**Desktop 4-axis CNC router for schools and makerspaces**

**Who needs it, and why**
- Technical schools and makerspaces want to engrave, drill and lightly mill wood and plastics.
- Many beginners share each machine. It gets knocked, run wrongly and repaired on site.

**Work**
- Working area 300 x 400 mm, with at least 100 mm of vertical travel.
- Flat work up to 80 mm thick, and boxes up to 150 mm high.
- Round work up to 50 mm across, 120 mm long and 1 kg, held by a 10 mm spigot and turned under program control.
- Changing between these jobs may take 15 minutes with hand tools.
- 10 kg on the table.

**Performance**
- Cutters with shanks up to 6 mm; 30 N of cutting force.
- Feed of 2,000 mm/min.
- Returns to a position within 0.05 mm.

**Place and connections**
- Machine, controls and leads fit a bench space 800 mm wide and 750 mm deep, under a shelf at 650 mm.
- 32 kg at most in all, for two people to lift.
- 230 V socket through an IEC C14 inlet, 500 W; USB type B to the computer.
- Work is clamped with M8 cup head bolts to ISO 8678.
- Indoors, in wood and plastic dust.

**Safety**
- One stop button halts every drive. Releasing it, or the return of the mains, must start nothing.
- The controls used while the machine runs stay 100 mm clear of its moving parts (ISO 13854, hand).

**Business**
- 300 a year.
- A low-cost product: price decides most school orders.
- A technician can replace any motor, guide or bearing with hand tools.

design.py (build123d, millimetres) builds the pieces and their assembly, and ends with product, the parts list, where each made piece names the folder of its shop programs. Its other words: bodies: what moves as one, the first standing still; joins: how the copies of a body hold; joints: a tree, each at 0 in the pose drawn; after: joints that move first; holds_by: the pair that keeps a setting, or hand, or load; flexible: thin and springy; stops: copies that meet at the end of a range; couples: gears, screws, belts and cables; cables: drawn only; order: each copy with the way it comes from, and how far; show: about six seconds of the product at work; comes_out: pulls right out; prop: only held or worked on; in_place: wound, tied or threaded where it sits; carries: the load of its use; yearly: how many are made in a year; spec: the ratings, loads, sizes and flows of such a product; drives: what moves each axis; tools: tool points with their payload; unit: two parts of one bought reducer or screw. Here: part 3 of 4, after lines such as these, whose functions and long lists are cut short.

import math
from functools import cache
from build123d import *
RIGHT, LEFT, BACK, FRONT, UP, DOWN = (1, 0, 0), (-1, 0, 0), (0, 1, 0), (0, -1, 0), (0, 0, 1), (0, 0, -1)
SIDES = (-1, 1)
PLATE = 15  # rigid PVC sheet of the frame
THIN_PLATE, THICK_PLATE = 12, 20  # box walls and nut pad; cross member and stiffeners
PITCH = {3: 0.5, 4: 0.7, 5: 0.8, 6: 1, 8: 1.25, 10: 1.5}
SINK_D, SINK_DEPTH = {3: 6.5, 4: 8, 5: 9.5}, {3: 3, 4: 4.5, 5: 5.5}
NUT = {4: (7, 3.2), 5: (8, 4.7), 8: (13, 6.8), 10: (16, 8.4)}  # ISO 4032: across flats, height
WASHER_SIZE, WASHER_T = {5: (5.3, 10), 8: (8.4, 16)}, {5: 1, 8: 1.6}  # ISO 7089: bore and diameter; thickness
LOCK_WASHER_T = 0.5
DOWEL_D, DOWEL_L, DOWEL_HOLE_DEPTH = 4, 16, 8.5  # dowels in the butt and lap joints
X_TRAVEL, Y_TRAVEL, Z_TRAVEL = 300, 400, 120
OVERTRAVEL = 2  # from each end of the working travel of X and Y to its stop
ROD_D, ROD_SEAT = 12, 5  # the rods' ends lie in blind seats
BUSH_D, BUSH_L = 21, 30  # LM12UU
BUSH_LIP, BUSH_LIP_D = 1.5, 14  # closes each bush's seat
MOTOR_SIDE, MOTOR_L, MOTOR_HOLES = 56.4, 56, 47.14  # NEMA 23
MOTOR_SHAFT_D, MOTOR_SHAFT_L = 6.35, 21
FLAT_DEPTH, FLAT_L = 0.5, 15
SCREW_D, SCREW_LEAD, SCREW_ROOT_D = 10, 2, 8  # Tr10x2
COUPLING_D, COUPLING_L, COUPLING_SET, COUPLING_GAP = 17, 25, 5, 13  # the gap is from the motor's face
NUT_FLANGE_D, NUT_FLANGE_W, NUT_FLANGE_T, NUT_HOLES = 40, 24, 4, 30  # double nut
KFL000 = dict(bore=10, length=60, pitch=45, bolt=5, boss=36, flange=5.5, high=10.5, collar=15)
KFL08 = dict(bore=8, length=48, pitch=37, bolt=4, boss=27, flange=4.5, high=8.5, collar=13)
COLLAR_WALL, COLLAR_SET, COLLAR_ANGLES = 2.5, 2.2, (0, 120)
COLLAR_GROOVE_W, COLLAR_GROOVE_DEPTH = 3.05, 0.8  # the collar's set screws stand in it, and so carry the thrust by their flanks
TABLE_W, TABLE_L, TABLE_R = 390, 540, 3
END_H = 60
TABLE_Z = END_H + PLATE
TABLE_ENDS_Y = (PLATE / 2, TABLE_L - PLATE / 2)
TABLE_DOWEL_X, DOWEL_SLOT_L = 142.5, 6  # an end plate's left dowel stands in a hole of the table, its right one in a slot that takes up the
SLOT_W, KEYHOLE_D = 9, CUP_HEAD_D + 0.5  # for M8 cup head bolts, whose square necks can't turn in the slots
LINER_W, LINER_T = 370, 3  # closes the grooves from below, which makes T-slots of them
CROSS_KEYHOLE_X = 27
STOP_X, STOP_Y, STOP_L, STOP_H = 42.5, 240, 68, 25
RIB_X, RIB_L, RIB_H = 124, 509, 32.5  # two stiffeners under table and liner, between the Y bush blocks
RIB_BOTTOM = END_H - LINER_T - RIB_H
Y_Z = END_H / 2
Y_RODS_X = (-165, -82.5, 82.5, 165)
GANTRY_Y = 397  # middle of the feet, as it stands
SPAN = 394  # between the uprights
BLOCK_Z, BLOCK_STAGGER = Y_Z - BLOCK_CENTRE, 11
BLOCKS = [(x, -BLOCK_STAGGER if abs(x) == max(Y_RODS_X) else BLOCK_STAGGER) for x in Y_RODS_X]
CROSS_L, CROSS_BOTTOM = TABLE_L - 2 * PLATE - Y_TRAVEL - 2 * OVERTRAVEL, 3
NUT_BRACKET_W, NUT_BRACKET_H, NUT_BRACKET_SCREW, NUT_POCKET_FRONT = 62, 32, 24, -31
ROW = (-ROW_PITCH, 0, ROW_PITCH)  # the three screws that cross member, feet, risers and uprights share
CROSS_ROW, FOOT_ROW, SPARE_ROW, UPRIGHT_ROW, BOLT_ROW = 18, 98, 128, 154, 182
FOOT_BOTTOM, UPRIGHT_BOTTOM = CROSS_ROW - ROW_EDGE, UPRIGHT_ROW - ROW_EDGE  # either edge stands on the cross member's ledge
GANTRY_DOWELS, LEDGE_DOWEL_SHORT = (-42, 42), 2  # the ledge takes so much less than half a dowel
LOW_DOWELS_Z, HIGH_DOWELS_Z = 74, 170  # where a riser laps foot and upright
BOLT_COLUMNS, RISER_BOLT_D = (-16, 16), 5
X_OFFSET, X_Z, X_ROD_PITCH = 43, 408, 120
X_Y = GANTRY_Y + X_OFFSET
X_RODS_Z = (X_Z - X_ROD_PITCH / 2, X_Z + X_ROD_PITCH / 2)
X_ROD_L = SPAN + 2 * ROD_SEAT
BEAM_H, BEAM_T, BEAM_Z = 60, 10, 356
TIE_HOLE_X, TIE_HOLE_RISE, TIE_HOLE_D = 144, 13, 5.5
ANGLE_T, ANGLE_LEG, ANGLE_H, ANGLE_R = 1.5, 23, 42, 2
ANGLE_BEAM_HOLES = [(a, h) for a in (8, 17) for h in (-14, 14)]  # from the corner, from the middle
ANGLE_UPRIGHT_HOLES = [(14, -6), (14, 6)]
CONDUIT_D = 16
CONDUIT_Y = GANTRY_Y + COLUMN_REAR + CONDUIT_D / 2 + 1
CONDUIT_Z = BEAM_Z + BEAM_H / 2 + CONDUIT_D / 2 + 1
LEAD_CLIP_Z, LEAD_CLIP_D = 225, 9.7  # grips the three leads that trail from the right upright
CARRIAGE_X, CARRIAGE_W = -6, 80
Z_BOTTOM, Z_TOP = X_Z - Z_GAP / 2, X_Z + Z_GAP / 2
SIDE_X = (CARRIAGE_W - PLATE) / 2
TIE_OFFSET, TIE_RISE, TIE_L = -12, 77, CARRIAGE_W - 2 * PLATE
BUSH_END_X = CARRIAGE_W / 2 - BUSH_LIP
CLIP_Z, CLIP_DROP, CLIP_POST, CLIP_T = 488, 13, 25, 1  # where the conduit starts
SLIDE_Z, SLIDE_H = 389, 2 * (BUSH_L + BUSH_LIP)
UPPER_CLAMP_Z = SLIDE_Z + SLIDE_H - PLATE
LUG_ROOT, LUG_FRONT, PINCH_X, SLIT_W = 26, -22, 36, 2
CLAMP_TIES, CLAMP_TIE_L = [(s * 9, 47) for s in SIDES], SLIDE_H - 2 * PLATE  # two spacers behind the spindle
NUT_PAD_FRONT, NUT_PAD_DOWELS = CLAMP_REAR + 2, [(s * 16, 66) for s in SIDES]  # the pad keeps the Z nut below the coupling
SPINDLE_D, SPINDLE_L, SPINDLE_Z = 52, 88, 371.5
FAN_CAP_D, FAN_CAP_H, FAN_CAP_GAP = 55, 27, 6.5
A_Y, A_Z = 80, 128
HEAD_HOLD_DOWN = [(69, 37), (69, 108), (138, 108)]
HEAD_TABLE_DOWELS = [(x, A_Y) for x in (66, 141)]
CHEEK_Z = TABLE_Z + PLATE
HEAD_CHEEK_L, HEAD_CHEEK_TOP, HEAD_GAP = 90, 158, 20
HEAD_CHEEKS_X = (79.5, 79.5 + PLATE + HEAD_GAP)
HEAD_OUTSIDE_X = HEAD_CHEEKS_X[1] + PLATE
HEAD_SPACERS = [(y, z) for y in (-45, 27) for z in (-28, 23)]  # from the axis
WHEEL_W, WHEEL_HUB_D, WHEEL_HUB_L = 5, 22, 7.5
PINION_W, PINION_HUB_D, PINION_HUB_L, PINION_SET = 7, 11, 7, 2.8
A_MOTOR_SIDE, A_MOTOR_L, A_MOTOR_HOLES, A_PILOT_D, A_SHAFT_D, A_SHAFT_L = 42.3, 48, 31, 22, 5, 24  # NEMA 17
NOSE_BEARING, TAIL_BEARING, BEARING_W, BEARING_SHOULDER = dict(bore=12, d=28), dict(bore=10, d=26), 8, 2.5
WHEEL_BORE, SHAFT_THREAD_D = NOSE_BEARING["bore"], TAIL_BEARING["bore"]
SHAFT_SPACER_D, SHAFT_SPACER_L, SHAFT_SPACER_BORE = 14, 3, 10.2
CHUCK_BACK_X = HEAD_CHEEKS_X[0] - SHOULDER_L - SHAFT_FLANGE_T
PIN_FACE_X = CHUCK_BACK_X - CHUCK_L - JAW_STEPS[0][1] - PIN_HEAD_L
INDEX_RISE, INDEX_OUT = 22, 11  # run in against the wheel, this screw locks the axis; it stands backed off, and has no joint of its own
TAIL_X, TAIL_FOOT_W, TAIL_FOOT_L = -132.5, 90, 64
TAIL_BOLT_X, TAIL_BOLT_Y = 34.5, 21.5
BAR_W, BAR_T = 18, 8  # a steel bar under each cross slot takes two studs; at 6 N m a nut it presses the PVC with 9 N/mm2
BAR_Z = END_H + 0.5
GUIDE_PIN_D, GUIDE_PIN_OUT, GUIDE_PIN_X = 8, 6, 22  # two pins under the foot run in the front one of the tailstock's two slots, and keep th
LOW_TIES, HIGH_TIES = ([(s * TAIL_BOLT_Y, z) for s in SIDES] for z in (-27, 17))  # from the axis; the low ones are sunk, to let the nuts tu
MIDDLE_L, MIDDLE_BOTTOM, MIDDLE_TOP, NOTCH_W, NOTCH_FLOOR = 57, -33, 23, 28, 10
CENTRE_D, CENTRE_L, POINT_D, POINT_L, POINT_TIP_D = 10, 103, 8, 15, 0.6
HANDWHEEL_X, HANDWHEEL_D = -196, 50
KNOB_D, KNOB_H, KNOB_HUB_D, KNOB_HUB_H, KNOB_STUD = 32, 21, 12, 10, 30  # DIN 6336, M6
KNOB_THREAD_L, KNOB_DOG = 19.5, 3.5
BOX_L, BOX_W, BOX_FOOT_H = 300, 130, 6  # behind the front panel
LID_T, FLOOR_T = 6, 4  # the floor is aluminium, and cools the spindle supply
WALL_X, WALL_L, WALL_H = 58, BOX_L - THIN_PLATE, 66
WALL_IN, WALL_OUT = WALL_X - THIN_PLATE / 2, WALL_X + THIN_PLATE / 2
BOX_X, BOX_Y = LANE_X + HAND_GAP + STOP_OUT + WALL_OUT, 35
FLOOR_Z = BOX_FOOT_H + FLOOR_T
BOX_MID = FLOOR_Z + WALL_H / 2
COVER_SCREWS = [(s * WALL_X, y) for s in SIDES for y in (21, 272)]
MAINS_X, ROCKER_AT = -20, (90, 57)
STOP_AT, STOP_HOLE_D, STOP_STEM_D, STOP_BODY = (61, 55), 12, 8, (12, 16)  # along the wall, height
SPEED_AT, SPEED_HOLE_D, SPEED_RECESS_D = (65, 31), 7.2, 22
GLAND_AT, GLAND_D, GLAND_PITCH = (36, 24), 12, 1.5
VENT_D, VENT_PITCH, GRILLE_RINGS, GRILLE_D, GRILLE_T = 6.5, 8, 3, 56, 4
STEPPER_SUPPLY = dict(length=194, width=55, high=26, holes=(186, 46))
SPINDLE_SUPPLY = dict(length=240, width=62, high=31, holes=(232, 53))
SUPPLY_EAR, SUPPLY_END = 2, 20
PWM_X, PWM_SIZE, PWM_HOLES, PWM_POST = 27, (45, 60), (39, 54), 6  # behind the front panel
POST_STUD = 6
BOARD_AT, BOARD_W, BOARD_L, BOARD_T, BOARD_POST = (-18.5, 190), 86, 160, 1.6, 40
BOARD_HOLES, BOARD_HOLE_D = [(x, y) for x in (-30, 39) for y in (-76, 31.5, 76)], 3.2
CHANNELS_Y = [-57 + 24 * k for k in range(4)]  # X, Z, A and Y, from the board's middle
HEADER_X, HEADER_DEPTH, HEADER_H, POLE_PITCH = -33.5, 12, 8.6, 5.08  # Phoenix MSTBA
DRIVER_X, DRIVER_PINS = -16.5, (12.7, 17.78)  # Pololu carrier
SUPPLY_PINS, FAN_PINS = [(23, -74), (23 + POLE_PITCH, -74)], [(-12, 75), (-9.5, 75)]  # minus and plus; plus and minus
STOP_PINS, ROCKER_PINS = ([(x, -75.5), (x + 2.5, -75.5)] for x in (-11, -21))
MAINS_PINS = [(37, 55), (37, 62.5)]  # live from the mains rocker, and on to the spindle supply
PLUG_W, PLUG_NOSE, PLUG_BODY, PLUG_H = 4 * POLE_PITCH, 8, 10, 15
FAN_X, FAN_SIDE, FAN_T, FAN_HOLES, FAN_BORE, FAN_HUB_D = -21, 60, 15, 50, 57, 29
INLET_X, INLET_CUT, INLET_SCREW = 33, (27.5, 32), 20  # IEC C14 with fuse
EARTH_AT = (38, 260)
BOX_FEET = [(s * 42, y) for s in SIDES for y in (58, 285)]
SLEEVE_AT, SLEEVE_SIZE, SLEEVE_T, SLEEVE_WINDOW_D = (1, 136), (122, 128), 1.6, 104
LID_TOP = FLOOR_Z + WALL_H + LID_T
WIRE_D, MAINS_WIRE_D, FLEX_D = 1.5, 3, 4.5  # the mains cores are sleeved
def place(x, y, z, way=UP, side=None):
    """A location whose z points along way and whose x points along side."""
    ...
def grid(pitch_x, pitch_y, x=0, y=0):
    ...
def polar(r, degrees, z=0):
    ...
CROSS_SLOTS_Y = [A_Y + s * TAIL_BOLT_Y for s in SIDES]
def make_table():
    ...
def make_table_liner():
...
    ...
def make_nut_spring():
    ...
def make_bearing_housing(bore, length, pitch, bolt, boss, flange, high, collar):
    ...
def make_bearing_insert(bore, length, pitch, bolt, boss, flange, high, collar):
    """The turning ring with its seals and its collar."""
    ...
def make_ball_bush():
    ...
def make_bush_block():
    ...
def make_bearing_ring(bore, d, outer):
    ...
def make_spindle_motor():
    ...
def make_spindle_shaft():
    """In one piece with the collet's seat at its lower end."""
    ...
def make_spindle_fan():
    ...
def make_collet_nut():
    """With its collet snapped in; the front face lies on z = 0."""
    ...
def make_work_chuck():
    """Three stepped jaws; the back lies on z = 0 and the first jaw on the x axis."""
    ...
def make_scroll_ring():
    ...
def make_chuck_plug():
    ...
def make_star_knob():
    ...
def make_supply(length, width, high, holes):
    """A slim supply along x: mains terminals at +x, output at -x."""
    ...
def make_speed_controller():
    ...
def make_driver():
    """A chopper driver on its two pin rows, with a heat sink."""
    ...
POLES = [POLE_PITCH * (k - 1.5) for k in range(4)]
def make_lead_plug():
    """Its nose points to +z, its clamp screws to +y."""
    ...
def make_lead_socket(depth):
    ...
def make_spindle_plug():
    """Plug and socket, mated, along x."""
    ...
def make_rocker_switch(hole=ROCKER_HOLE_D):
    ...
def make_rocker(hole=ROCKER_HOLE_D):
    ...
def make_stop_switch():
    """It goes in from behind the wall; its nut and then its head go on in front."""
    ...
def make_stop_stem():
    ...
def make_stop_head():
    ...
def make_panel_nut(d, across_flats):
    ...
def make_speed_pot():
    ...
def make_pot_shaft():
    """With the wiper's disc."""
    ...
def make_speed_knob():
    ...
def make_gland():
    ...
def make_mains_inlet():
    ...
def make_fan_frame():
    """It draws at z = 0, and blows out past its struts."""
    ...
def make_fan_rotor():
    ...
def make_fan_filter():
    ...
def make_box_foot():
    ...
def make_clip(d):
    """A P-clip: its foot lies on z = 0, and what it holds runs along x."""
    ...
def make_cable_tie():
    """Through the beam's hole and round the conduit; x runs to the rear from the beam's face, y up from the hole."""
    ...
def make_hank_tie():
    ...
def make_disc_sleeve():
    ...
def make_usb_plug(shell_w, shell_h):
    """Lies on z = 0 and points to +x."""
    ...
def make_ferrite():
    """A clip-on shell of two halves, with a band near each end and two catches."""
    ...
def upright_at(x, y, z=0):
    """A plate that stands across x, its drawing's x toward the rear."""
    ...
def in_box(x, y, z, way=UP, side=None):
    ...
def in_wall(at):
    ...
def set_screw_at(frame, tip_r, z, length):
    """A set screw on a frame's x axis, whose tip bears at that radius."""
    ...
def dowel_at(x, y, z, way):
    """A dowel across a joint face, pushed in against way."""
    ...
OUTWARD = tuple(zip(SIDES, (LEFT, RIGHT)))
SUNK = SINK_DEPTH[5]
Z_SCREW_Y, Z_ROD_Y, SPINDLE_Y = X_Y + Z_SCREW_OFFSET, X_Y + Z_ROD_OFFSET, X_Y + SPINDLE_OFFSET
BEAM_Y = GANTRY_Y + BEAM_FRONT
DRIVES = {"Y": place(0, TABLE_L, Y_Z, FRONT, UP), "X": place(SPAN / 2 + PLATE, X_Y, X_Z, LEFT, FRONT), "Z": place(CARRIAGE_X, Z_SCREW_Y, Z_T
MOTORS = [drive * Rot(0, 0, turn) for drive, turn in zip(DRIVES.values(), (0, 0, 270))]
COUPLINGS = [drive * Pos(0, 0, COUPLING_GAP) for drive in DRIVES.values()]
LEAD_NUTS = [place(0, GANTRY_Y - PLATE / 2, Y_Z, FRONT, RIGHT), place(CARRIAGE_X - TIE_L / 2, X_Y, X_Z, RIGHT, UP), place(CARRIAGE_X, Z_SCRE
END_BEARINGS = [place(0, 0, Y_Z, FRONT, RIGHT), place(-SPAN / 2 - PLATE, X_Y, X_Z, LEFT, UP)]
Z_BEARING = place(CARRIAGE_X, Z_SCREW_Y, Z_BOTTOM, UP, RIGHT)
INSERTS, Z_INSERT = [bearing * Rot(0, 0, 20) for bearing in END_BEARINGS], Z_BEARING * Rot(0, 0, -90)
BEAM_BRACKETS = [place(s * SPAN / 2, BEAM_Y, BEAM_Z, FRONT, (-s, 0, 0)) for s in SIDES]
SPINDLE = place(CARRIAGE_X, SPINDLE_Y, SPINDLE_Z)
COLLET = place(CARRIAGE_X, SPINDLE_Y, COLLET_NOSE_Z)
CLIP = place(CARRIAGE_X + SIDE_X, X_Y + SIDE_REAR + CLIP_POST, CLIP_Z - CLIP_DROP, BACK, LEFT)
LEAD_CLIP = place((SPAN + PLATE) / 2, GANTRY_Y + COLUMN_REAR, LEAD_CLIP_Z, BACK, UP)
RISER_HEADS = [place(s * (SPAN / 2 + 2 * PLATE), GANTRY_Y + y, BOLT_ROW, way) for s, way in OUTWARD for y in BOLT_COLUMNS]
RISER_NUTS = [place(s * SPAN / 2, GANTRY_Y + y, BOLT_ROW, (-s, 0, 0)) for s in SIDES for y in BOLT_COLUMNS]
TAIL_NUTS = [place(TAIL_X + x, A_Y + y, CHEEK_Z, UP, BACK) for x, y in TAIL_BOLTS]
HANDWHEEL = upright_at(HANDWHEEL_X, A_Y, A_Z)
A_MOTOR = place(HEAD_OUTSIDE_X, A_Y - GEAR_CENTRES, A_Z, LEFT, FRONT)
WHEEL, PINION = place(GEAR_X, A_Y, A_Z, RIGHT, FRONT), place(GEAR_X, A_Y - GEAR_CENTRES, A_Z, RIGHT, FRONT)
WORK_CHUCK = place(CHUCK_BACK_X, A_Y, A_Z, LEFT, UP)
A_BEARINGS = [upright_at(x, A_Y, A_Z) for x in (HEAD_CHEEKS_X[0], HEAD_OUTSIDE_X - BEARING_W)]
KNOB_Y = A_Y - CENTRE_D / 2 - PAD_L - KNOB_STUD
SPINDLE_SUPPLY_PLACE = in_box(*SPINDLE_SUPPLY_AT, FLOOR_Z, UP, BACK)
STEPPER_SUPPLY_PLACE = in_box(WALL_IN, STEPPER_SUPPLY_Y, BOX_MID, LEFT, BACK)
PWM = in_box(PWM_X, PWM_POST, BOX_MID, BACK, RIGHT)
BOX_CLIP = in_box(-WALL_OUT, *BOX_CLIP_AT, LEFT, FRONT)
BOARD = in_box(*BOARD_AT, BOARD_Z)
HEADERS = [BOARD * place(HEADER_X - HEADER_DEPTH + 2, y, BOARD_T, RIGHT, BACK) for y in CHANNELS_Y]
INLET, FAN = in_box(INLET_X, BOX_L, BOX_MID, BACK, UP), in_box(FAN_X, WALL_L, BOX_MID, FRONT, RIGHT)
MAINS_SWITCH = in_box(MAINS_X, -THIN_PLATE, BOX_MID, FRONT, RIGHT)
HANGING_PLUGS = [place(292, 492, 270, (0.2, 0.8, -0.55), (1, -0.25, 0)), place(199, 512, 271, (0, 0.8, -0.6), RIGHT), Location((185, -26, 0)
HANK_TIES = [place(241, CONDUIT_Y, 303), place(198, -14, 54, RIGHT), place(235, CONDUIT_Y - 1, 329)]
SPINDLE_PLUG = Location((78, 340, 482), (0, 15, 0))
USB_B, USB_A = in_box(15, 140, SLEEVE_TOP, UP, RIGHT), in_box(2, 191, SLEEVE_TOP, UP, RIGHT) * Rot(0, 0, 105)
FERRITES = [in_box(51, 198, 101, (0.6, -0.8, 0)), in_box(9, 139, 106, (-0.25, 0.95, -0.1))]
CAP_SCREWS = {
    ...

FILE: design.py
    "Nut bracket screw": (5, 20, [place(s * NUT_BRACKET_SCREW, GANTRY_Y, CROSS_BOTTOM + SUNK, DOWN) for s in SIDES]),
    "Foot screw": (5, 25, [place(s * (SPAN / 2 + PLATE), GANTRY_Y + y, CROSS_ROW, way) for s, way in OUTWARD for y in ROW]),
    "Riser screw": (5, 25, [place(s * (SPAN / 2 + 2 * PLATE), GANTRY_Y + y, FOOT_ROW, way) for s, way in OUTWARD for y in ROW]),
    "Riser bolt": (RISER_BOLT_D, 40, [head * Pos(0, 0, WASHER_T[5]) for head in RISER_HEADS]),
    "Beam screw": (3, 10, [bracket * place(a, h, ANGLE_T) for bracket in BEAM_BRACKETS for a, h in ANGLE_BEAM_HOLES]),
    "Bracket screw": (3, 12, [bracket * place(ANGLE_T, h, a, RIGHT) for bracket in BEAM_BRACKETS for a, h in ANGLE_UPRIGHT_HOLES]),
    "Carriage screw": (5, 25, [place(CARRIAGE_X + s * CARRIAGE_W / 2, X_Y + TIE_OFFSET, z, way) for s, way in OUTWARD for z in TIES_Z]),
    "Z plate screw": (5, 20, [place(CARRIAGE_X + x, X_Y + y, z, way) for z, way in ((Z_BOTTOM - PLATE + SUNK, DOWN), (Z_TOP + PLATE - SUNK, UP)) for x, y in Z_PLATE_SCREWS]),
    "Pinch screw": (5, 35, [place(CARRIAGE_X + PINCH_X, SPINDLE_Y + LUG_FRONT, z + PLATE / 2, FRONT) for z in (SLIDE_Z, UPPER_CLAMP_Z)]),
    "Clamp tie screw": (5, 20, [place(CARRIAGE_X + x, SPINDLE_Y + y, z, way) for z, way in ((SLIDE_Z + SUNK, DOWN), (SLIDE_Z + SLIDE_H - SUNK, UP)) for x, y in CLAMP_TIES]),
    "Headstock screw": (6, 30, [place(x, y, CHEEK_Z) for x, y in HEAD_HOLD_DOWN]),
    "Head cheek screw": (5, 20, [place(x, y, TABLE_Z + SUNK, DOWN) for x, y in HEAD_FOOT_SCREWS]),
    "Spacer screw": (5, 16, [place(x, A_Y + y, A_Z + z, way) for x, way in ((HEAD_CHEEKS_X[0] + SUNK, LEFT), (HEAD_OUTSIDE_X - SUNK, RIGHT)) for y, z in HEAD_SPACERS]),
    "A motor screw": (3, 16, [place(HEAD_CHEEKS_X[1] + SINK_DEPTH[3], A_Y + y, A_Z + z, LEFT) for y, z in A_MOTOR_SCREWS]),
    "Tail cheek screw": (5, 20, [place(TAIL_X + x, A_Y + y, TABLE_Z + SUNK, DOWN) for x, y in TAIL_FOOT_SCREWS]),
    "High tie screw": (5, 40, [place(TAIL_X - 1.5 * PLATE, A_Y + y, A_Z + z, LEFT) for y, z in HIGH_TIES]),
    "Low tie screw": (5, 35, [place(TAIL_X - 1.5 * PLATE + SUNK, A_Y + y, A_Z + z, LEFT) for y, z in LOW_TIES]),
    "Panel screw": (5, 25, [in_box(s * WALL_X, y, BOX_MID, way) for y, way in ((-THIN_PLATE, FRONT), (BOX_L, BACK)) for s in SIDES]),
}
# Pan head screws, likewise
PAN_SCREWS = {
    "Cover screw": (4, 16, [in_box(x, y, z, way) for z, way in ((BOX_FOOT_H, DOWN), (LID_TOP, UP)) for x, y in COVER_SCREWS]),
    "Supply screw": (3, 8, [supply * place(x, y, SUPPLY_EAR) for supply, size in ((SPINDLE_SUPPLY_PLACE, SPINDLE_SUPPLY), (STEPPER_SUPPLY_PLACE, STEPPER_SUPPLY)) for x, y in grid(*size["holes"])]),
    "Board screw": (3, 5, [board * place(x, y, BOARD_T) for board, spots in ((PWM, grid(*PWM_HOLES)), (BOARD, BOARD_HOLES)) for x, y in spots]),
    "Fan screw": (4, 25, [FAN * place(x, y, FAN_T) for x, y in grid(FAN_HOLES, FAN_HOLES)]),
    "Inlet screw": (3, 10, [INLET * place(s * INLET_SCREW, 0, 3) for s in SIDES]),
    "Earth screw": (4, 16, [in_box(*EARTH_AT, BOX_FOOT_H, DOWN)]),
    "Clip screw": (3, 5, [CLIP * place(0, 0, CLIP_T)]),
    "Lead clip screw": (3, 8, [clip * place(0, 0, CLIP_T) for clip in (LEAD_CLIP, BOX_CLIP)]),
}
# Set screws, likewise. These and all other screws that go into steel, brass or aluminium are set with medium threadlocker.
SET_SCREWS = {
    "Coupling set screw": (4, 5, [set_screw_at(c, MOTOR_SHAFT_D / 2 - FLAT_DEPTH, z, 5) for c in COUPLINGS for z in (COUPLING_SET, COUPLING_L - COUPLING_SET)]),
    "Collar set screw": (3, 4, [set_screw_at(ring * Rot(0, 0, angle), size["bore"] / 2 - COLLAR_GROOVE_DEPTH, size["collar"] - COLLAR_SET, 4)
                                for ring, size in zip([*INSERTS, Z_INSERT], (KFL000, KFL000, KFL08)) for angle in COLLAR_ANGLES]),
    "Wheel set screw": (4, 5, [set_screw_at(WHEEL, WHEEL_BORE / 2 - FLAT_DEPTH, -WHEEL_HUB_L / 2, 5)]),
    "Pinion set screw": (3, 3, [set_screw_at(PINION, A_SHAFT_D / 2 - FLAT_DEPTH, PINION_W + PINION_SET, 3)]),
    "Handwheel set screw": (4, 16, [set_screw_at(HANDWHEEL, CENTRE_D / 2, PLATE / 2, 16)]),
}
SCREWS = {**CAP_SCREWS, **PAN_SCREWS, **SET_SCREWS}

DOWELS = {
    "Table dowel": [dowel_at(s * TABLE_DOWEL_X, y, END_H, UP) for y in TABLE_ENDS_Y for s in SIDES],
    "Foot dowel": [dowel_at(x, GANTRY_Y + y, FOOT_BOTTOM + LEDGE_DOWEL_SHORT, UP) for x, y in LEDGE_DOWELS],
    "Riser dowel": [dowel_at(s * (SPAN / 2 + PLATE), GANTRY_Y + y, z, (-s, 0, 0)) for s in SIDES for z in (LOW_DOWELS_Z, HIGH_DOWELS_Z) for y in GANTRY_DOWELS],
    "Nut pad dowel": [dowel_at(CARRIAGE_X + x, SPINDLE_Y + y, UPPER_CLAMP_Z, DOWN) for x, y in NUT_PAD_DOWELS],
    "Headstock dowel": [dowel_at(x, y, TABLE_Z, UP) for x, y in HEAD_TABLE_DOWELS],
    "Z plate dowel": [dowel_at(CARRIAGE_X + x, X_Y + y, z, way) for z, way in ((Z_BOTTOM, DOWN), (Z_TOP, UP)) for x, y in Z_PLATE_DOWELS],
    "Head dowel": [dowel_at(x, y, CHEEK_Z, DOWN) for x, y in HEAD_FOOT_DOWELS],
    "Tail dowel": [dowel_at(TAIL_X + x, A_Y + y, CHEEK_Z, DOWN) for x, y in TAIL_FOOT_DOWELS],
}


def screws(name):
    m, length, places = SCREWS[name]
    make = make_cap_screw if name in CAP_SCREWS else make_pan_screw if name in PAN_SCREWS else make_set_screw
    return [p * make(m, length) for p in places]


def at_each(places, piece):
    return [p * piece for p in places]


# ================================================================ wiring
def lead(d, colour, *legs):
    """A cable through legs of (body, point, point, ...), heading at each point from the one before to the one after."""
    spots = [(body, Vector(p)) for body, *points in legs for p in points]
    heading = lambda k: (spots[min(k + 1, len(spots) - 1)][1] - spots[k][1]).normalized() + (spots[k][1] - spots[max(k - 1, 0)][1]).normalized()
    digits = lambda v: [round(c, 2) for c in v]
    ends = {0: spots[1][1] - spots[0][1], len(spots) - 1: spots[-1][1] - spots[-2][1]}
    return {"d": d, "finish": f"{colour} plastic", "through": [[body, digits(p), digits((ends[k] if k in ends else heading(k)).normalized())] for k, (body, p) in enumerate(spots)]}


def point(frame, x, y, z):
    return (frame * Pos(x, y, z)).position


def box_points(*points):
    return [in_box(*p).position for p in points]


def by_wall(*points):
    """Points outside the box's left wall: out from its face, along it, height."""
    return box_points(*[(-WALL_OUT - out, y, z) for out, y, z in points])


def shifted(points, *by):
    return [Vector(p) + Vector(*by) for p in points]


def hank(tie, loops, k):
    """Loops of wire, each (angle, length, width), gathered at a tie; no two wires lie alike."""
    points = []
    for n, (angle, length, width) in enumerate(loops):
        turn = math.radians(angle + 7 * (k - 1.5))
        along, across = Vector(math.cos(turn), 0, math.sin(turn)), Vector(-math.sin(turn), 0, math.cos(turn))
        reach, root = length * (1 - 0.07 * ((k + n) % 4)), Vector(tie) + Vector(0, 1.6 * (k - 1.5), 0)
        tip = root + along * (reach - width / 2)
        points += [root + along * 3, tip + across * width / 2, tip + along * width / 2, tip - across * width / 2]
    return points


def through_tie(tie, x, y):
    return [tie + Vector(x, y, z) for z in (1.25, -1.25)]


def motor_exit(frame, side, length, k):
    return [point(frame, WIRE_D * (k - 1.5), -side / 2 - out, 7 - length) for out in (0, 3)]


def into_plug(frame, x):
    return [point(frame, x, HEADER_H / 2, z) for z in (-PLUG_BODY - 5, -PLUG_BODY + 3)]


def out_of_socket(frame):
    return [point(frame, 0, HEADER_H / 2, z) for z in (2 * PLUG_BODY, 2 * PLUG_BODY + 6)]


def into_pwm(y):
    return [point(PWM, 5 - PWM_SIZE[0] / 2, y, z) for z in (21, 13)]


def through_clip(clip, k, ends):
    y, z, _ = polar((LEAD_CLIP_D - FLEX_D) / 2, 120 * k)
    return [point(clip, along, CLIP_DROP + y, LEAD_CLIP_D / 2 + CLIP_T + z) for along in ends]


def trailing_legs(k):
    """One of the three trailing leads. It hangs as a free loop from the clip on the right upright to the clip on the box, behind the gantry and outside its lane."""
    bight = shifted([(262, 516, 30), *by_wall((42, 461, 9), (16, 423, 9), (11, 371, 20))], 4 * k, 0, FLEX_D * k)  # its slack lies on the bench, behind the box
    return (("gantry", *through_clip(LEAD_CLIP, k, (12, -12)), (219 + 4 * k, 508, 150)),
            ("base", (238 + 4 * k, 514, 78), *bight, *by_wall((10 - 4 * k, 323, 36)), *through_clip(BOX_CLIP, k, (-12, 12))))


def up_to_header(header, heading, x=0):
    """From along the box's wall, up into a plug."""
    mouth = point(header, x, HEADER_H / 2, -PLUG_BODY)
    wall = BOX_X - WALL_OUT
    return [(wall - 11.5, mouth.Y - 16 * heading, 36), (wall - 16.5, mouth.Y - 3 * heading, 47), mouth + Vector(-4, 0, 0), mouth]


def cables():
    colours = ("red", "yellow", "green", "blue")
    gantry_tie, front_tie, upper_tie = (tie.position for tie in HANK_TIES)
    # From its clip to its tie the conduit is 385 long; at the left end of X it needs 355.
    mouth = [(CARRIAGE_X + SIDE_X + 6, CONDUIT_Y - 1, CLIP_Z), (CARRIAGE_X - 40, CONDUIT_Y + 6, CLIP_Z + 2)]
    to_the_mouth = [(CARRIAGE_X + 42, CONDUIT_Y - 3, CLIP_Z + 13), (CARRIAGE_X + 47, CONDUIT_Y - 1, CLIP_Z + 4)]
    loop = [*mouth, (CARRIAGE_X - 76, CONDUIT_Y + 22, CLIP_Z - 36), (CARRIAGE_X - 46, CONDUIT_Y + 30, CLIP_Z - 68)]
    run = [(TIE_HOLE_X, CONDUIT_Y, CONDUIT_Z), (SPAN / 2 + 3, CONDUIT_Y, CONDUIT_Z), (233, CONDUIT_Y, 354)]
    y_sheath = [(60, 585, 3), (200, 572, 3), *by_wall((40, 483, 3), (3.5, 403, 3), (3.5, 293, 3), (6.5, 253, 16))]
    gland = in_wall(GLAND_AT)
    wires = [lead(CONDUIT_D, "black", ("carriage", *loop), ("gantry", *run)), lead(FLEX_D, "black", ("base", *y_sheath, up_to_header(HEADERS[3], -1)[0]))]
    for k, colour in enumerate(colours):
        aside = WIRE_D * (k - 1.5)
        wires += [
            lead(WIRE_D, colour, ("base", *motor_exit(MOTORS[0], MOTOR_SIDE, MOTOR_L, k), (38, 587 + aside, 4), *shifted(y_sheath, *polar(1, 90 * k)), *up_to_header(HEADERS[3], -1, POLES[k]))),
            lead(WIRE_D, colour, ("gantry", *motor_exit(MOTORS[1], MOTOR_SIDE, MOTOR_L, k), (246 + aside, 468, 356), *through_tie(upper_tie, aside, -3.5), *hank(gantry_tie, [(-24, 52, 14), (-50, 44, 16)], k), (258, 482, 292 + aside), (279, 468, 288 + aside)),
                 ("X plug", *into_plug(HANGING_PLUGS[0], POLES[k]))),
            lead(WIRE_D, colour, ("carriage", *motor_exit(MOTORS[2], MOTOR_SIDE, MOTOR_L, k), *shifted([(CARRIAGE_X + 8, 470, 545), (CARRIAGE_X + 20, 488, 510), *to_the_mouth, *loop], 0, aside, 0)),
                 ("gantry", *shifted(run, 0, aside, 0), *through_tie(upper_tie, aside, 0), *hank(gantry_tie, [(-36, 48, 16), (180, 30, 12)], k), (222, 497, 294 + aside)), ("Z plug", *into_plug(HANGING_PLUGS[1], POLES[k]))),
            lead(WIRE_D, colour, ("base", *motor_exit(A_MOTOR, A_MOTOR_SIDE, A_MOTOR_L, k), (188 + aside, 22, 94), (201 + aside, -4, 78),
                                  *hank(front_tie, [(215, 50, 20), (-25, 44, 22), (205, 40, 16), (62, 42, 12), (-45, 44, 16)], k), (196, -22, 44), (182 - aside, -36, 28), (176 - aside, -43, 12), *into_plug(HANGING_PLUGS[2], POLES[k]))),
        ]
    # Extension leads from the hanging plugs to the box
    wires += [
        lead(FLEX_D, "black", ("X plug", *out_of_socket(HANGING_PLUGS[0])), ("gantry", (290, 545, 262), (255, 540, 285), (228, 508, 268)), *trailing_legs(0), ("base", *up_to_header(HEADERS[0], -1))),
        lead(FLEX_D, "black", ("Z plug", *out_of_socket(HANGING_PLUGS[1])), ("gantry", (204, 550, 262), (210, 540, 288), (215, 506, 270)), *trailing_legs(1), ("base", *up_to_header(HEADERS[1], -1))),
        lead(FLEX_D, "black", ("base", *out_of_socket(HANGING_PLUGS[2]), (216, 2, 3), (250, 20, 3), *by_wall((36, -5, 3), (3.5, 43, 3), (3.5, 123, 3)), *up_to_header(HEADERS[2], 1))),
    ]
    trailing = [("gantry", gantry_tie, (222, 494, 270)), *trailing_legs(2), ("base", *by_wall((3.5, 213, 26), (4.5, 103, 16), (10.5, 69, 14), (16.5, 50, 19)), point(gland, 3, -1, 20), point(gland, 0, 0, 16), point(gland, 0, 0, -12))]
    wires.append(lead(FLEX_D, "black", *trailing))
    for s, colour in zip(SIDES, ("red", "black")):
        wires += [
            lead(2, colour, ("slide", point(SPINDLE, 22, 2 * s, SPINDLE_L + 1), point(SPINDLE, 30, 2 * s, SPINDLE_L - 2), (45, 333 + 2 * s, 461), (58, 338 + 2 * s, 481)), ("spindle plug", point(SPINDLE_PLUG, -9, 2 * s, 2))),
            lead(2, colour, ("spindle plug", point(SPINDLE_PLUG, 0, 4.5, -2 + s)), ("slide", (66, 354, 477 + s)), ("carriage", (CARRIAGE_X + 44, 400, 503 + s), (CARRIAGE_X + 43, 470, 503 + s), *shifted(to_the_mouth[1:] + loop, 0, 0, 2 * s)),
                 ("gantry", *shifted(run, 0, 0, 2 * s), *through_tie(upper_tie, s, 3.8)), *trailing, ("base", *box_points((-42, 35 + s, 29), (-8, 33, 48 + 4 * s)), *into_pwm(-9.5 - 4.5 * s))),
        ]
    # Inside the box
    stepper_ac, stepper_dc = ([point(STEPPER_SUPPLY_PLACE, s * (STEPPER_SUPPLY["length"] / 2 - 12), y, 11) for y in (-9, 0, 9)] for s in (1, -1))
    spindle_ac, spindle_dc = ([point(SPINDLE_SUPPLY_PLACE, s * (SPINDLE_SUPPLY["length"] / 2 - 12), y, 11) for y in (-9, 0, 9)] for s in (1, -1))
    live, neutral, earth = (point(INLET, x, y, -31) for x, y in ((-7, 3), (7, 3), (0, 7)))
    mains_tabs = [point(MAINS_SWITCH, 0, y, -21) for y in (-5, 0, 5)]
    stop_tabs = [point(in_wall(STOP_AT), 0, y, -27) for y in (-3, 3)]
    rocker_tabs = [point(in_wall(ROCKER_AT), 0, y, -21) for y in (-5, 0)]
    stud = in_box(*EARTH_AT, FLOOR_Z + NUT[4][1])
    lugs = [[point(stud, *polar(r, angle, LOCK_WASHER_T / 2)) for r in (4, 11)] for angle in (-50, -120, 195)]
    above, beside = (lambda p, h=12: p + Vector(0, 0, h)), (lambda p: p + Vector(-10, 0, 0))
    into_header = lambda pin: [point(BOARD, *pin, z) for z in (14, BOARD_T)]
    into_relay = [[point(BOARD, BOARD_W / 2 + 4, pin[1], 6), point(BOARD, *pin, BOARD_T)] for pin in MAINS_PINS]
    mains = [
        ("brown", live, *box_points((35, 256, 35), (22, 243, 41), (10, 228, 44), (8, 110, 44), (-14, 42, 44), (-20, 22, 38)), mains_tabs[0]),
        ("brown", mains_tabs[1], *box_points((-19, 24, 43), (-14, 44, 48), (4, 110, 44), (4, 210, 44), (14, 232, 45)), beside(stepper_ac[0]), stepper_ac[0]),
        ("brown", stepper_ac[0], beside(stepper_ac[0]), *into_relay[0]),
        ("brown", *into_relay[1][::-1], *box_points((29, 253, 44), (14, 256, 34)), above(spindle_ac[2]), spindle_ac[2]),
        ("blue", neutral, *box_points((36, 256, 49), (32, 246, 44)), beside(stepper_ac[1]), stepper_ac[1]),
        ("blue", stepper_ac[1], beside(stepper_ac[1]), *box_points((22, 247, 36)), above(spindle_ac[1]), spindle_ac[1]),
        ("blue", spindle_ac[1], above(spindle_ac[1]), *box_points((-10, 240, 44), (-2, 200, 44), (-2, 110, 44), (-19, 44, 47), (-20, 22, 48)), mains_tabs[2]),
        ("green", earth, *box_points((41, 256, 42), (46, 251, 26)), *lugs[0][::-1]),
        ("green", *lugs[1], *box_points((30, 244, 24)), beside(stepper_ac[2]), stepper_ac[2]),
        ("green", *lugs[2], *box_points((16, 251, 24)), above(spindle_ac[0], 9), spindle_ac[0]),
    ]
    low_voltage = [
        *[(colour, end, beside(end), *box_points((pin[0] - 10, 92, 55)), point(BOARD, pin[0], -BOARD_L / 2, 6), point(BOARD, *pin, BOARD_T))
          for colour, end, pin in (("black", stepper_dc[2], SUPPLY_PINS[0]), ("red", stepper_dc[0], SUPPLY_PINS[1]))],
        *[("orange", tab, tab + Vector(8, 2, 0), *box_points((-28, 96, 66)), *into_header(pin)) for tab, pin in zip(stop_tabs, STOP_PINS)],
        *[("violet", tab, tab + Vector(7, 3, 2), *into_header(pin)) for tab, pin in zip(rocker_tabs, ROCKER_PINS)],
        *[(colour, end, above(end, h), *into_pwm(y)) for colour, end, h, y in (("red", spindle_dc[0], 8, 14), ("black", spindle_dc[2], 13, 5))],
        *[(colour, point(in_wall(SPEED_AT), 0, h, -11), *box_points((-48.5, 58, 31 - h), (-47, 38, 34 - h), (-20, 35, 58 - h)), point(PWM, h - 4, -25, 16), point(PWM, h - 4, -25, BOARD_T))
          for colour, h in (("white", -3), ("yellow", 0), ("grey", 3))],
        *[(colour, *into_header(pin)[::-1], point(FAN, x, FAN_SIDE / 2 - 2, FAN_T + 2), point(FAN, x, FAN_SIDE / 2 - 1, FAN_T)) for colour, pin, x in zip(("red", "black"), FAN_PINS, (-1, 1))],
    ]
    wires += [lead(d, colour, ("base", *points)) for d, cores in ((MAINS_WIRE_D, mains), (2, low_voltage)) for colour, *points in cores]
    # The USB lead lies coiled on the lid
    coil = box_points((-45, 145, 87), (-63, 175, 87), (-33, 215, 87), (29, 219, 87), (71, 181, 87), (79, 118, 87), (54, 61, 87), (9, 49, 87), (-23, 91, 90), (-35, 158, 97), (-17, 215, 102), (17, 225, 102))
    second_turn = box_points((83, 133, 94), (85, 75, 90), (55, 53, 91), (21, 83, 98))
    wires.append(lead(4, "black", ("base", point(USB_B, -29, 0, 6), point(USB_B, -36, 0, 6), *coil, *[point(FERRITES[0], 0, 0, z) for z in (-16, 16)], *second_turn,
                                   *[point(FERRITES[1], 0, 0, z) for z in (-16, 16)], *box_points((-11, 175, 98), (-25, 153, 96), (-11, 131, 100), (10, 151, 92)), point(USB_A, -29, 0, 4))))
    return wires


if __name__ == "__main__":
    gantry_foot, riser, carriage_side = make_gantry_foot(), make_riser(), make_carriage_side()
    assembly = Compound(children=[
        Pos(0, 0, END_H) * make_table(),  # Table-1
        Pos(0, 0, END_H - LINER_T) * make_table_liner(),  # Table liner-1
        *at_each([upright_at(s * RIB_X - THICK_PLATE / 2, TABLE_L / 2, RIB_BOTTOM) for s in SIDES], make_stiffener()),  # Stiffener
        place(0, 0, 0, BACK, LEFT) * make_front_plate(),  # Front plate-1
        place(0, TABLE_L, 0, FRONT, RIGHT) * make_rear_plate(),  # Rear plate-1
        upright_at(STOP_X - PLATE / 2, STOP_Y, TABLE_Z) * make_work_stop(),  # Work stop-1
        *at_each([place(x, PLATE - ROD_SEAT, Y_Z, BACK) for x in Y_RODS_X], make_y_rod()),  # Y rod
        *at_each(MOTORS, make_stepper_case()),  # Stepper case
        *at_each(DRIVES.values(), make_stepper_rotor(MOTOR_SHAFT_D, MOTOR_SHAFT_L, 50)),  # Stepper rotor
        *at_each(COUPLINGS, make_coupling()),  # Coupling
        DRIVES["Y"] * make_y_screw(),  # Y screw-1
        DRIVES["X"] * make_x_screw(),  # X screw-1
        DRIVES["Z"] * make_z_screw(),  # Z screw-1
        *at_each(LEAD_NUTS, make_flange_nut()),  # Flange nut
        *at_each(LEAD_NUTS, make_preload_nut()),  # Preload nut
        *at_each([nut * Pos(0, 0, NUT_FLANGE_T) for nut in LEAD_NUTS], make_nut_spring()),  # Nut spring
        *at_each(END_BEARINGS, make_bearing_housing(**KFL000)),  # End bearing housing
        *at_each(INSERTS, make_bearing_insert(**KFL000)),  # End bearing insert
        Z_BEARING * make_bearing_housing(**KFL08),  # Z bearing housing-1
        Z_INSERT * make_bearing_insert(**KFL08),  # Z bearing insert-1
        END_BEARINGS[0] * Pos(0, 0, KFL000["collar"]) * make_lock_nut(8),  # Y tip nut-1
        Pos(0, GANTRY_Y, CROSS_BOTTOM) * make_cross_member(),  # Cross member-1
        *at_each([Pos(x, GANTRY_Y + y, BLOCK_Z) for x, y in BLOCKS], make_bush_block()),  # Bush block
        place(0, GANTRY_Y + PLATE / 2, BLOCK_Z, FRONT, RIGHT) * make_nut_bracket(),  # Nut bracket-1
        *at_each([place(s * SPAN / 2, GANTRY_Y, 0, way, (0, s, 0)) for s, way in OUTWARD], gantry_foot),  # Gantry foot
        *at_each([place(s * (SPAN / 2 + PLATE), GANTRY_Y, 0, way, (0, s, 0)) for s, way in OUTWARD], riser),  # Riser
        upright_at(-SPAN / 2 - PLATE, GANTRY_Y) * make_left_upright(),  # Left upright-1
        upright_at(SPAN / 2, GANTRY_Y) * make_right_upright(),  # Right upright-1
        *at_each(RISER_HEADS + RISER_NUTS, make_washer(5)),  # Riser washer
        *at_each([nut * Pos(0, 0, WASHER_T[5]) for nut in RISER_NUTS], make_lock_nut(5)),  # Riser nut
        *at_each([LEAD_CLIP, BOX_CLIP], make_clip(LEAD_CLIP_D)),  # Lead clip
        *at_each([upright_at(-X_ROD_L / 2, X_Y, z) for z in X_RODS_Z], make_x_rod()),  # X rod
        place(0, BEAM_Y + BEAM_T, BEAM_Z, FRONT, RIGHT) * make_rear_beam(),  # Rear beam-1
        *at_each(BEAM_BRACKETS, make_beam_bracket()),  # Beam bracket
        upright_at(TIE_HOLE_X, BEAM_Y, BEAM_Z + TIE_HOLE_RISE) * make_cable_tie(),  # Cable tie-1
        *at_each([place(CARRIAGE_X - TIE_L / 2, X_Y, 2 * X_Z, LEFT, BACK), upright_at(CARRIAGE_X + TIE_L / 2, X_Y)], carriage_side),  # Carriage side
        *at_each([place(CARRIAGE_X + s * BUSH_END_X, X_Y, z, (-s, 0, 0)) for s in SIDES for z in X_RODS_Z], make_ball_bush()),  # X bush
        *at_each([upright_at(CARRIAGE_X - BUSH_END_X + BUSH_L, X_Y, z) for z in X_RODS_Z], make_bush_spacer()),  # Bush spacer
        *at_each([upright_at(CARRIAGE_X - TIE_L / 2, X_Y + TIE_OFFSET, z) for z in TIES_Z], make_spacer(TIE_L)),  # Carriage spacer
        Pos(CARRIAGE_X, X_Y, Z_TOP) * make_z_top_plate(),  # Z top plate-1
        Pos(CARRIAGE_X, X_Y, Z_BOTTOM - PLATE) * make_z_bottom_plate(),  # Z bottom plate-1
        *at_each([Pos(CARRIAGE_X + x, X_Y + y, Z_BOTTOM - ROD_SEAT) for x, y in Z_RODS], make_z_rod()),  # Z rod
        CLIP * Pos(0, 0, -CLIP_POST) * make_post(CLIP_POST),  # Clip post-1
        CLIP * make_clip(CONDUIT_D),  # Conduit clip-1
        Pos(CARRIAGE_X, SPINDLE_Y, SLIDE_Z) * make_lower_clamp(),  # Lower clamp-1
        Pos(CARRIAGE_X, SPINDLE_Y, UPPER_CLAMP_Z) * make_upper_clamp(),  # Upper clamp-1
        *at_each([Pos(CARRIAGE_X + x, SPINDLE_Y + y, SLIDE_Z + PLATE) for x, y in CLAMP_TIES], make_spacer(CLAMP_TIE_L)),  # Clamp spacer
        Pos(CARRIAGE_X, SPINDLE_Y, UPPER_CLAMP_Z - THIN_PLATE) * make_nut_pad(),  # Nut pad-1
        *at_each([Pos(CARRIAGE_X + x, X_Y + y, SLIDE_Z + BUSH_LIP + z) for z in (0, BUSH_L) for x, y in Z_RODS], make_ball_bush()),  # Z bush
        SPINDLE * make_spindle_motor(),  # Spindle motor-1
        SPINDLE * make_spindle_shaft(),  # Spindle shaft-1
        SPINDLE * Pos(0, 0, SPINDLE_L + FAN_CAP_GAP) * make_spindle_fan(),  # Spindle fan-1
        COLLET * make_collet_nut(),  # Collet nut-1
        SPINDLE_PLUG * make_spindle_plug(),  # Spindle plug-1
        Pos(0, 0, TABLE_Z) * make_headstock_foot(),  # Headstock foot-1
        upright_at(HEAD_CHEEKS_X[0], A_Y, A_Z) * make_chuck_cheek(),  # Chuck cheek-1
        upright_at(HEAD_CHEEKS_X[1], A_Y, A_Z) * make_motor_cheek(),  # Motor cheek-1
        *at_each([upright_at(HEAD_CHEEKS_X[0] + PLATE, A_Y + y, A_Z + z) for y, z in HEAD_SPACERS], make_spacer(HEAD_GAP)),  # Head spacer
        A_MOTOR * make_a_stepper_case(),  # A stepper case-1
        A_MOTOR * make_stepper_rotor(A_SHAFT_D, A_SHAFT_L, 41),  # A stepper rotor-1
        PINION * make_pinion(),  # Pinion-1
        WHEEL * make_gear_wheel(),  # Gear wheel-1
        place(CHUCK_BACK_X, A_Y, A_Z, RIGHT, FRONT) * make_work_shaft(),  # Work shaft-1
        A_BEARINGS[0] * make_bearing_ring(**NOSE_BEARING, outer=True),  # Nose outer ring-1
        A_BEARINGS[0] * make_bearing_ring(**NOSE_BEARING, outer=False),  # Nose inner ring-1
        A_BEARINGS[1] * make_bearing_ring(**TAIL_BEARING, outer=True),  # Tail outer ring-1
        A_BEARINGS[1] * make_bearing_ring(**TAIL_BEARING, outer=False),  # Tail inner ring-1
        upright_at(HEAD_OUTSIDE_X, A_Y, A_Z) * make_shaft_spacer(),  # Shaft spacer-1
        place(HEAD_OUTSIDE_X + SHAFT_SPACER_L, A_Y, A_Z, RIGHT, UP) * make_lock_nut(SHAFT_THREAD_D),  # Shaft nut-1
        upright_at(HEAD_OUTSIDE_X, A_Y, A_Z + INDEX_RISE) * make_nut(5),  # Index nut-1
        upright_at(HEAD_OUTSIDE_X + INDEX_OUT, A_Y, A_Z + INDEX_RISE) * make_bolt(5, 30),  # Index screw-1
        WORK_CHUCK * make_work_chuck(),  # Work chuck-1
        WORK_CHUCK * make_scroll_ring(),  # Scroll ring-1
        upright_at(PIN_FACE_X, A_Y, A_Z) * make_chuck_plug(),  # Chuck plug-1
        Pos(TAIL_X, A_Y, TABLE_Z) * make_tailstock_foot(),  # Tailstock foot-1
        upright_at(TAIL_X - 1.5 * PLATE, A_Y, A_Z) * make_guide_cheek(),  # Guide cheek-1
        upright_at(TAIL_X - PLATE / 2, A_Y, A_Z) * make_lock_block(),  # Lock block-1
        upright_at(TAIL_X + PLATE / 2, A_Y, A_Z) * make_bush_cheek(),  # Bush cheek-1
        upright_at(TAIL_X + PLATE / 2, A_Y, A_Z) * make_centre_bush(),  # Centre bush-1
        HANDWHEEL * make_centre(),  # Centre-1
        HANDWHEEL * make_handwheel(),  # Handwheel-1
        upright_at(HANDWHEEL_X + PLATE, A_Y, A_Z) * make_nut(10),  # Handwheel nut-1
        place(TAIL_X, A_Y - CENTRE_D / 2, A_Z, FRONT) * make_lock_pad(),  # Lock pad-1
        place(TAIL_X, KNOB_Y, A_Z, FRONT, (0.9, 0, 0.43)) * make_star_knob(),  # Star knob-1
        *at_each([Pos(TAIL_X + x, A_Y + y, TABLE_Z - GUIDE_PIN_OUT) for x, y in GUIDE_PINS], make_dowel(GUIDE_PIN_D)),  # Guide pin
        *at_each([Pos(TAIL_X, y, BAR_Z) for y in CROSS_SLOTS_Y], make_clamp_bar()),  # Clamp bar
        *at_each([Pos(TAIL_X + x, A_Y + y, BAR_Z) for x, y in TAIL_BOLTS], make_stud()),  # Tailstock bolt

        *at_each(TAIL_NUTS, make_washer(8)),  # Tailstock washer
        *at_each([nut * Pos(0, 0, WASHER_T[8]) for nut in TAIL_NUTS], make_nut(8)),  # Tailstock nut
        in_box(0, 0, 0, FRONT, RIGHT) * make_box_front(),  # Box front-1
        in_box(0, BOX_L, 0, FRONT, RIGHT) * make_box_rear(),  # Box rear-1
        in_box(-WALL_OUT, 0, 0, RIGHT, BACK) * make_box_left_wall(),  # Box left wall-1
        in_box(WALL_IN, 0, 0, RIGHT, BACK) * make_box_right_wall(),  # Box right wall-1
        in_box(0, 0, BOX_FOOT_H) * make_box_floor(),  # Box floor-1
        in_box(0, 0, LID_TOP - LID_T) * make_box_lid(),  # Box lid-1
        *at_each([in_box(x, y, BOX_FOOT_H) for x, y in BOX_FEET], make_box_foot()),  # Box foot
        STEPPER_SUPPLY_PLACE * make_supply(**STEPPER_SUPPLY),  # Stepper supply-1
        SPINDLE_SUPPLY_PLACE * make_supply(**SPINDLE_SUPPLY),  # Spindle supply-1
        *at_each([in_box(x, 0, z, BACK) for x, z in PWM_POSTS], make_post(PWM_POST)),  # Short post
        *at_each([in_box(x, y, FLOOR_Z) for x, y in BOARD_POSTS], make_post(BOARD_POST)),  # Board post
        PWM * make_speed_controller(),  # Speed controller-1
        BOARD * make_motion_board(),  # Motion board-1
        *at_each([BOARD * Pos(DRIVER_X, y, BOARD_T) for y in CHANNELS_Y], make_driver()),  # Stepper driver
        *at_each(HEADERS, make_lead_socket(HEADER_DEPTH)),  # Motor header
        *at_each(HEADERS, make_lead_plug()),  # Box plug
        *at_each(HANGING_PLUGS, make_lead_plug()),  # Lead plug
        *at_each(HANGING_PLUGS, make_lead_socket(2 * PLUG_BODY)),  # Lead socket
        *at_each(HANK_TIES, make_hank_tie()),  # Hank tie
        MAINS_SWITCH * make_rocker_switch(),  # Mains switch-1
        MAINS_SWITCH * make_rocker(),  # Mains rocker-1
        in_wall(ROCKER_AT) * make_rocker_switch(),  # Spindle switch-1
        in_wall(ROCKER_AT) * make_rocker(),  # Spindle rocker-1
        in_wall(STOP_AT) * make_stop_switch(),  # Stop switch-1
        in_wall(STOP_AT) * make_stop_stem(),  # Stop stem-1
        in_wall(STOP_AT) * make_stop_head(),  # Stop head-1
        in_wall(STOP_AT) * make_panel_nut(STOP_HOLE_D, 14),  # Stop nut-1
        in_wall(SPEED_AT) * make_speed_pot(),  # Speed pot-1
        in_wall(SPEED_AT) * make_pot_shaft(),  # Pot shaft-1
        in_wall(SPEED_AT) * make_speed_knob(),  # Speed knob-1
        in_wall(SPEED_AT) * make_panel_nut(7, 10),  # Pot nut-1
        in_wall(GLAND_AT) * make_gland(),  # Gland-1
        INLET * make_mains_inlet(),  # Mains inlet-1
        FAN * make_fan_frame(),  # Fan frame-1
        FAN * make_fan_rotor(),  # Fan rotor-1
        in_box(FAN_X, BOX_L - GRILLE_T, BOX_MID, FRONT) * make_fan_filter(),  # Fan filter-1
        *at_each([in_box(*EARTH_AT, FLOOR_Z + k * (NUT[4][1] + LOCK_WASHER_T)) for k in range(2)], make_nut(4)),  # Earth nut
        in_box(*EARTH_AT, FLOOR_Z + NUT[4][1]) * make_lock_washer(),  # Earth washer-1
        in_box(*SLEEVE_AT, LID_TOP) * make_disc_sleeve(),  # Disc sleeve-1
        USB_B * make_usb_plug(8, 7.3),  # USB B plug-1
        USB_A * make_usb_plug(12, 4.5),  # USB A plug-1
        *at_each(FERRITES, make_ferrite()),  # Ferrite
        *screws("Table screw"),  # Table screw
        *screws("Stiffener screw"),  # Stiffener screw
        *screws("Work stop screw"),  # Work stop screw
        *screws("Y rod screw"),  # Y rod screw
        *screws("X rod screw"),  # X rod screw
        *screws("Z rod screw"),  # Z rod screw
        *screws("Motor screw"),  # Motor screw
        *screws("End bearing screw"),  # End bearing screw
        *screws("Z bearing screw"),  # Z bearing screw
        *screws("Nut screw"),  # Nut screw
        *screws("Z nut screw"),  # Z nut screw
        *screws("Block screw"),  # Block screw
        *screws("Nut bracket screw"),  # Nut bracket screw
        *screws("Foot screw"),  # Foot screw
        *screws("Riser screw"),  # Riser screw
        *screws("Riser bolt"),  # Riser bolt
        *screws("Beam screw"),  # Beam screw
        *screws("Bracket screw"),  # Bracket screw
        *screws("Carriage screw"),  # Carriage screw
        *screws("Z plate screw"),  # Z plate screw
        *screws("Pinch screw"),  # Pinch screw
        *screws("Clamp tie screw"),  # Clamp tie screw
        *screws("Headstock screw"),  # Headstock screw
        *screws("Head cheek screw"),  # Head cheek screw
        *screws("Spacer screw"),  # Spacer screw
        *screws("A motor screw"),  # A motor screw
        *screws("Tail cheek screw"),  # Tail cheek screw
        *screws("High tie screw"),  # High tie screw
        *screws("Low tie screw"),  # Low tie screw
        *screws("Panel screw"),  # Panel screw
        *screws("Cover screw"),  # Cover screw
        *screws("Supply screw"),  # Supply screw
        *screws("Board screw"),  # Board screw
        *screws("Fan screw"),  # Fan screw
        *screws("Inlet screw"),  # Inlet screw
        *screws("Earth screw"),  # Earth screw
        *screws("Clip screw"),  # Clip screw
        *screws("Lead clip screw"),  # Lead clip screw
        *screws("Coupling set screw"),  # Coupling set screw
        *screws("Collar set screw"),  # Collar set screw
        *screws("Wheel set screw"),  # Wheel set screw
        *screws("Pinion set screw"),  # Pinion set screw
        *screws("Handwheel set screw"),  # Handwheel set screw
        *at_each(DOWELS["Table dowel"], make_dowel()),  # Table dowel
        *at_each(DOWELS["Foot dowel"], make_dowel()),  # Foot dowel
        *at_each(DOWELS["Riser dowel"], make_dowel()),  # Riser dowel
        *at_each(DOWELS["Nut pad dowel"], make_dowel()),  # Nut pad dowel
        *at_each(DOWELS["Headstock dowel"], make_dowel()),  # Headstock dowel
        *at_each(DOWELS["Z plate dowel"], make_dowel()),  # Z plate dowel
        *at_each(DOWELS["Head dowel"], make_dowel()),  # Head dowel
        *at_each(DOWELS["Tail dowel"], make_dowel()),  # Tail dowel
    ])


# ================================================================ product
def named(name, *numbers):
    """Copies of a piece: those numbered, or all of a screw or dowel."""
    numbers = numbers or range(1, len(SCREWS[name][2] if name in SCREWS else DOWELS[name]) + 1)
    return [f"{name}-{n}" for n in numbers]


def put(copies, way=None, travel=40):
    step = {"put": [c if c[0] == "@" or c[-1].isdigit() else f"{c}-1" for c in ([copies] if isinstance(copies, str) else copies)]}
    return {**step, "from": list(way), "travel": travel} if way else step


def fasten(name, *numbers):
    """Steps that drive screws or dowels along their axes, one step for each direction."""
    places, travel = (SCREWS[name][2], SCREWS[name][1] + 8) if name in SCREWS else (DOWELS[name], DOWEL_L)
    ways = {}
    for copy in named(name, *numbers):
        way = Plane(places[int(copy.rpartition("-")[2]) - 1]).z_dir
        ways.setdefault(tuple(round(c, 4) + 0 for c in way), []).append(copy)
    return [put(copies, way, travel) for way, copies in ways.items()]


def group(name, *steps):
    return {"group": name, "steps": list(steps)}


def screw_set(axis, n):
    return [f"{axis} screw-1", f"Flange nut-{n}", f"Preload nut-{n}", f"Nut spring-{n}"]


def drive_group(axis, n):
    way = tuple(Plane(DRIVES[axis]).z_dir)
    return group(f"{axis} drive", put([f"Stepper case-{n}", f"Stepper rotor-{n}"]), put(f"Coupling-{n}", way, 25), *fasten("Coupling set screw", 2 * n - 1))


def turning(axis, n, insert):
    return [f"{axis} screw-1", f"Stepper rotor-{n}", f"Coupling-{n}", insert, *named("Collar set screw", 2 * n - 1, 2 * n), *named("Coupling set screw", 2 * n - 1, 2 * n)]


def routed(folder, finish="#a3a4a0 plastic"):
    return {"folder": folder, "material": "PVC", "finish": finish}


def bought(name, material, finish, grams, threads=None):
    return {"bought": name, "material": material, "finish": finish, "grams": grams, **({"threads": threads} if threads else {})}


def thread(male, d, start, end, pitch=None):
    return {"male": male, "d": d, "pitch": pitch or PITCH[d], "from": list(start), "to": list(end)}


def collar_threads(size):
    r, z = size["bore"] / 2, size["collar"] - COLLAR_SET
    return [thread(False, 3, polar(r + COLLAR_WALL, angle, z), polar(r, angle, z)) for angle in COLLAR_ANGLES]


def spacer(length, grams):
    depth = min(length / 2, 12)
    return bought(f"brass spacer pillar, hexagon 8, {length} long, tapped M5 at both ends", "brass", "brass", grams,
                  [thread(False, 5, (0, 0, 0), (0, 0, depth)), thread(False, 5, (0, 0, length), (0, 0, length - depth))])


def post(length, grams):
    return bought(f"brass spacer pillar, hexagon 5.5, {length} long, M3 stud and M3 thread", "brass", "brass", grams,
                  [thread(True, 3, (0, 0, 0), (0, 0, -POST_STUD)), thread(False, 3, (0, 0, length), (0, 0, length - 5))])


def hinge(name, on_body, frame, **more):
    plane = Plane(frame)
    return {"name": name, "type": "hinge", "on": on_body, "moves": name, "at": list(plane.origin), "axis": list(plane.z_dir), **more}


STEPPER = "hybrid stepper motor 57BYGH56, black, 1.8 degrees, 2 A, 1 N m, D shaft 6.35"
A_STEPPER = "hybrid stepper motor 42BYGH48, black, 1.8 degrees, 1.7 A, 0.52 N m, D shaft 5"
SCREW_SET = "lead screw Tr10x2, rolled stainless, ends machined, with sprung brass double nut"
SPINDLE_UNIT = "brushed DC spindle motor 52 mm, 48 V 300 W, 11000 rpm, ER11 seat in its own shaft, with fan"
COLLET_UNIT, WORK_CHUCK_UNIT = "ER11 nut M14x0.75 with collets from 1 to 6 mm", "three-jaw lever chuck K01-50, M14x1, with the plug that keeps its jaws"
END_BEARING, SMALL_BEARING = "flange bearing unit KFL000, bore 10", "flange bearing unit KFL08, bore 8"
BUSH = "linear ball bush 12 x 21 x 30, standard, 410 N"
BOARD_CONNECTOR, LINE_CONNECTOR = "pluggable terminal block 5.08, 4 poles, 12 A, plug and board header", "pluggable terminal block 5.08, 4 poles, 12 A, plug and line socket"
MAINS_ROCKER, SPINDLE_ROCKER = "snap-in rocker switch KCD1, round 20, red, lit, 10 A 250 V", "snap-in rocker switch KCD1, round 20, black, 10 A 250 V"
STOP_BUTTON, POT = "latching stop button 12 mm, red mushroom head, 1 NC, positive opening, 5 A 250 V", "potentiometer 100 k with knob and nut"
FAN_UNIT = "axial fan 60 x 60 x 15, 24 V 2 W, 28 m3/h"
BLACK, DARK, GREEN = "blackened steel", "#646665 plastic", "#6dbf73 plastic"
X_RANGE = [s * (X_TRAVEL / 2 + OVERTRAVEL) - CARRIAGE_X for s in SIDES]
Y_RANGE = [TABLE_L / 2 + s * (Y_TRAVEL / 2 + OVERTRAVEL) - GANTRY_Y for s in SIDES]
Z_RANGE = [Z_BOTTOM + 0.5 - SLIDE_Z, Z_BOTTOM + 0.5 - SLIDE_Z + Z_TRAVEL]
TAIL_TRAVEL = CROSS_KEYHOLE_X + (KEYHOLE_D - BAR_W) / 2 - TAIL_X - TAIL_BOLT_X  # until the clamp bars reach their grooves' ends
CENTRE_TURN = 360 * (TAIL_X - 1.5 * PLATE - HANDWHEEL_X - PLATE - NUT[10][1]) / PITCH[10]
CENTRE_BACK_TURN = 360 * (HANDWHEEL_X + CENTRE_L - POINT_L - TAIL_X - PLATE / 2) / PITCH[10]  # until its thread leaves the bush
KNOB_TURN = 360 * (KNOB_Y + KNOB_STUD - KNOB_DOG - A_Y + MIDDLE_L / 2) / PITCH[6]  # likewise
# A stepper gives 0.2 N m at top feed and 0.65 N m slowly; screw and nut pass 30 % of it.
FEED_FORCE, STALL_FORCE = (round(0.3 * 2 * math.pi * torque / (SCREW_LEAD / 1000)) for torque in (0.2, 0.65))

product = {
    "name": "Desktop 4-axis CNC router 3040",
    "yearly": 300,
    "pieces": {
        **{name: routed(name.lower().replace(" ", "_")) for name in (
            "Table", "Stiffener", "Work stop", "Cross member", "Nut bracket", "Gantry foot", "Riser", "Left upright", "Right upright", "Carriage side", "Z top plate", "Z bottom plate",
            "Lower clamp", "Upper clamp", "Nut pad", "Headstock foot", "Chuck cheek", "Tailstock foot", "Guide cheek", "Bush cheek", "Box lid",
            "Box left wall", "Box right wall", "Box rear")},
        **{name: routed(name.lower().replace(" ", "_"), DARK) for name in ("Table liner", "Front plate", "Rear plate", "Rear beam", "Lock block", "Box front")},
        **{f"{axis} rod": {"folder": f"{axis.lower()}_rod", "material": "hardened shaft steel", "finish": "ground steel"} for axis in "XYZ"},
        "Coupling": {"folder": "coupling", "material": "aluminium 6061-T6", "finish": "aluminium"},
        "Beam bracket": {"folder": "beam_bracket", "material": "steel DC01", "finish": "brass"},  # yellow passivated zinc
        "Clamp bar": {"folder": "clamp_bar", "material": "mild steel S235", "finish": "zinc steel"},
        "Box floor": {"folder": "box_floor", "material": "aluminium 5052-H32", "finish": "aluminium"},
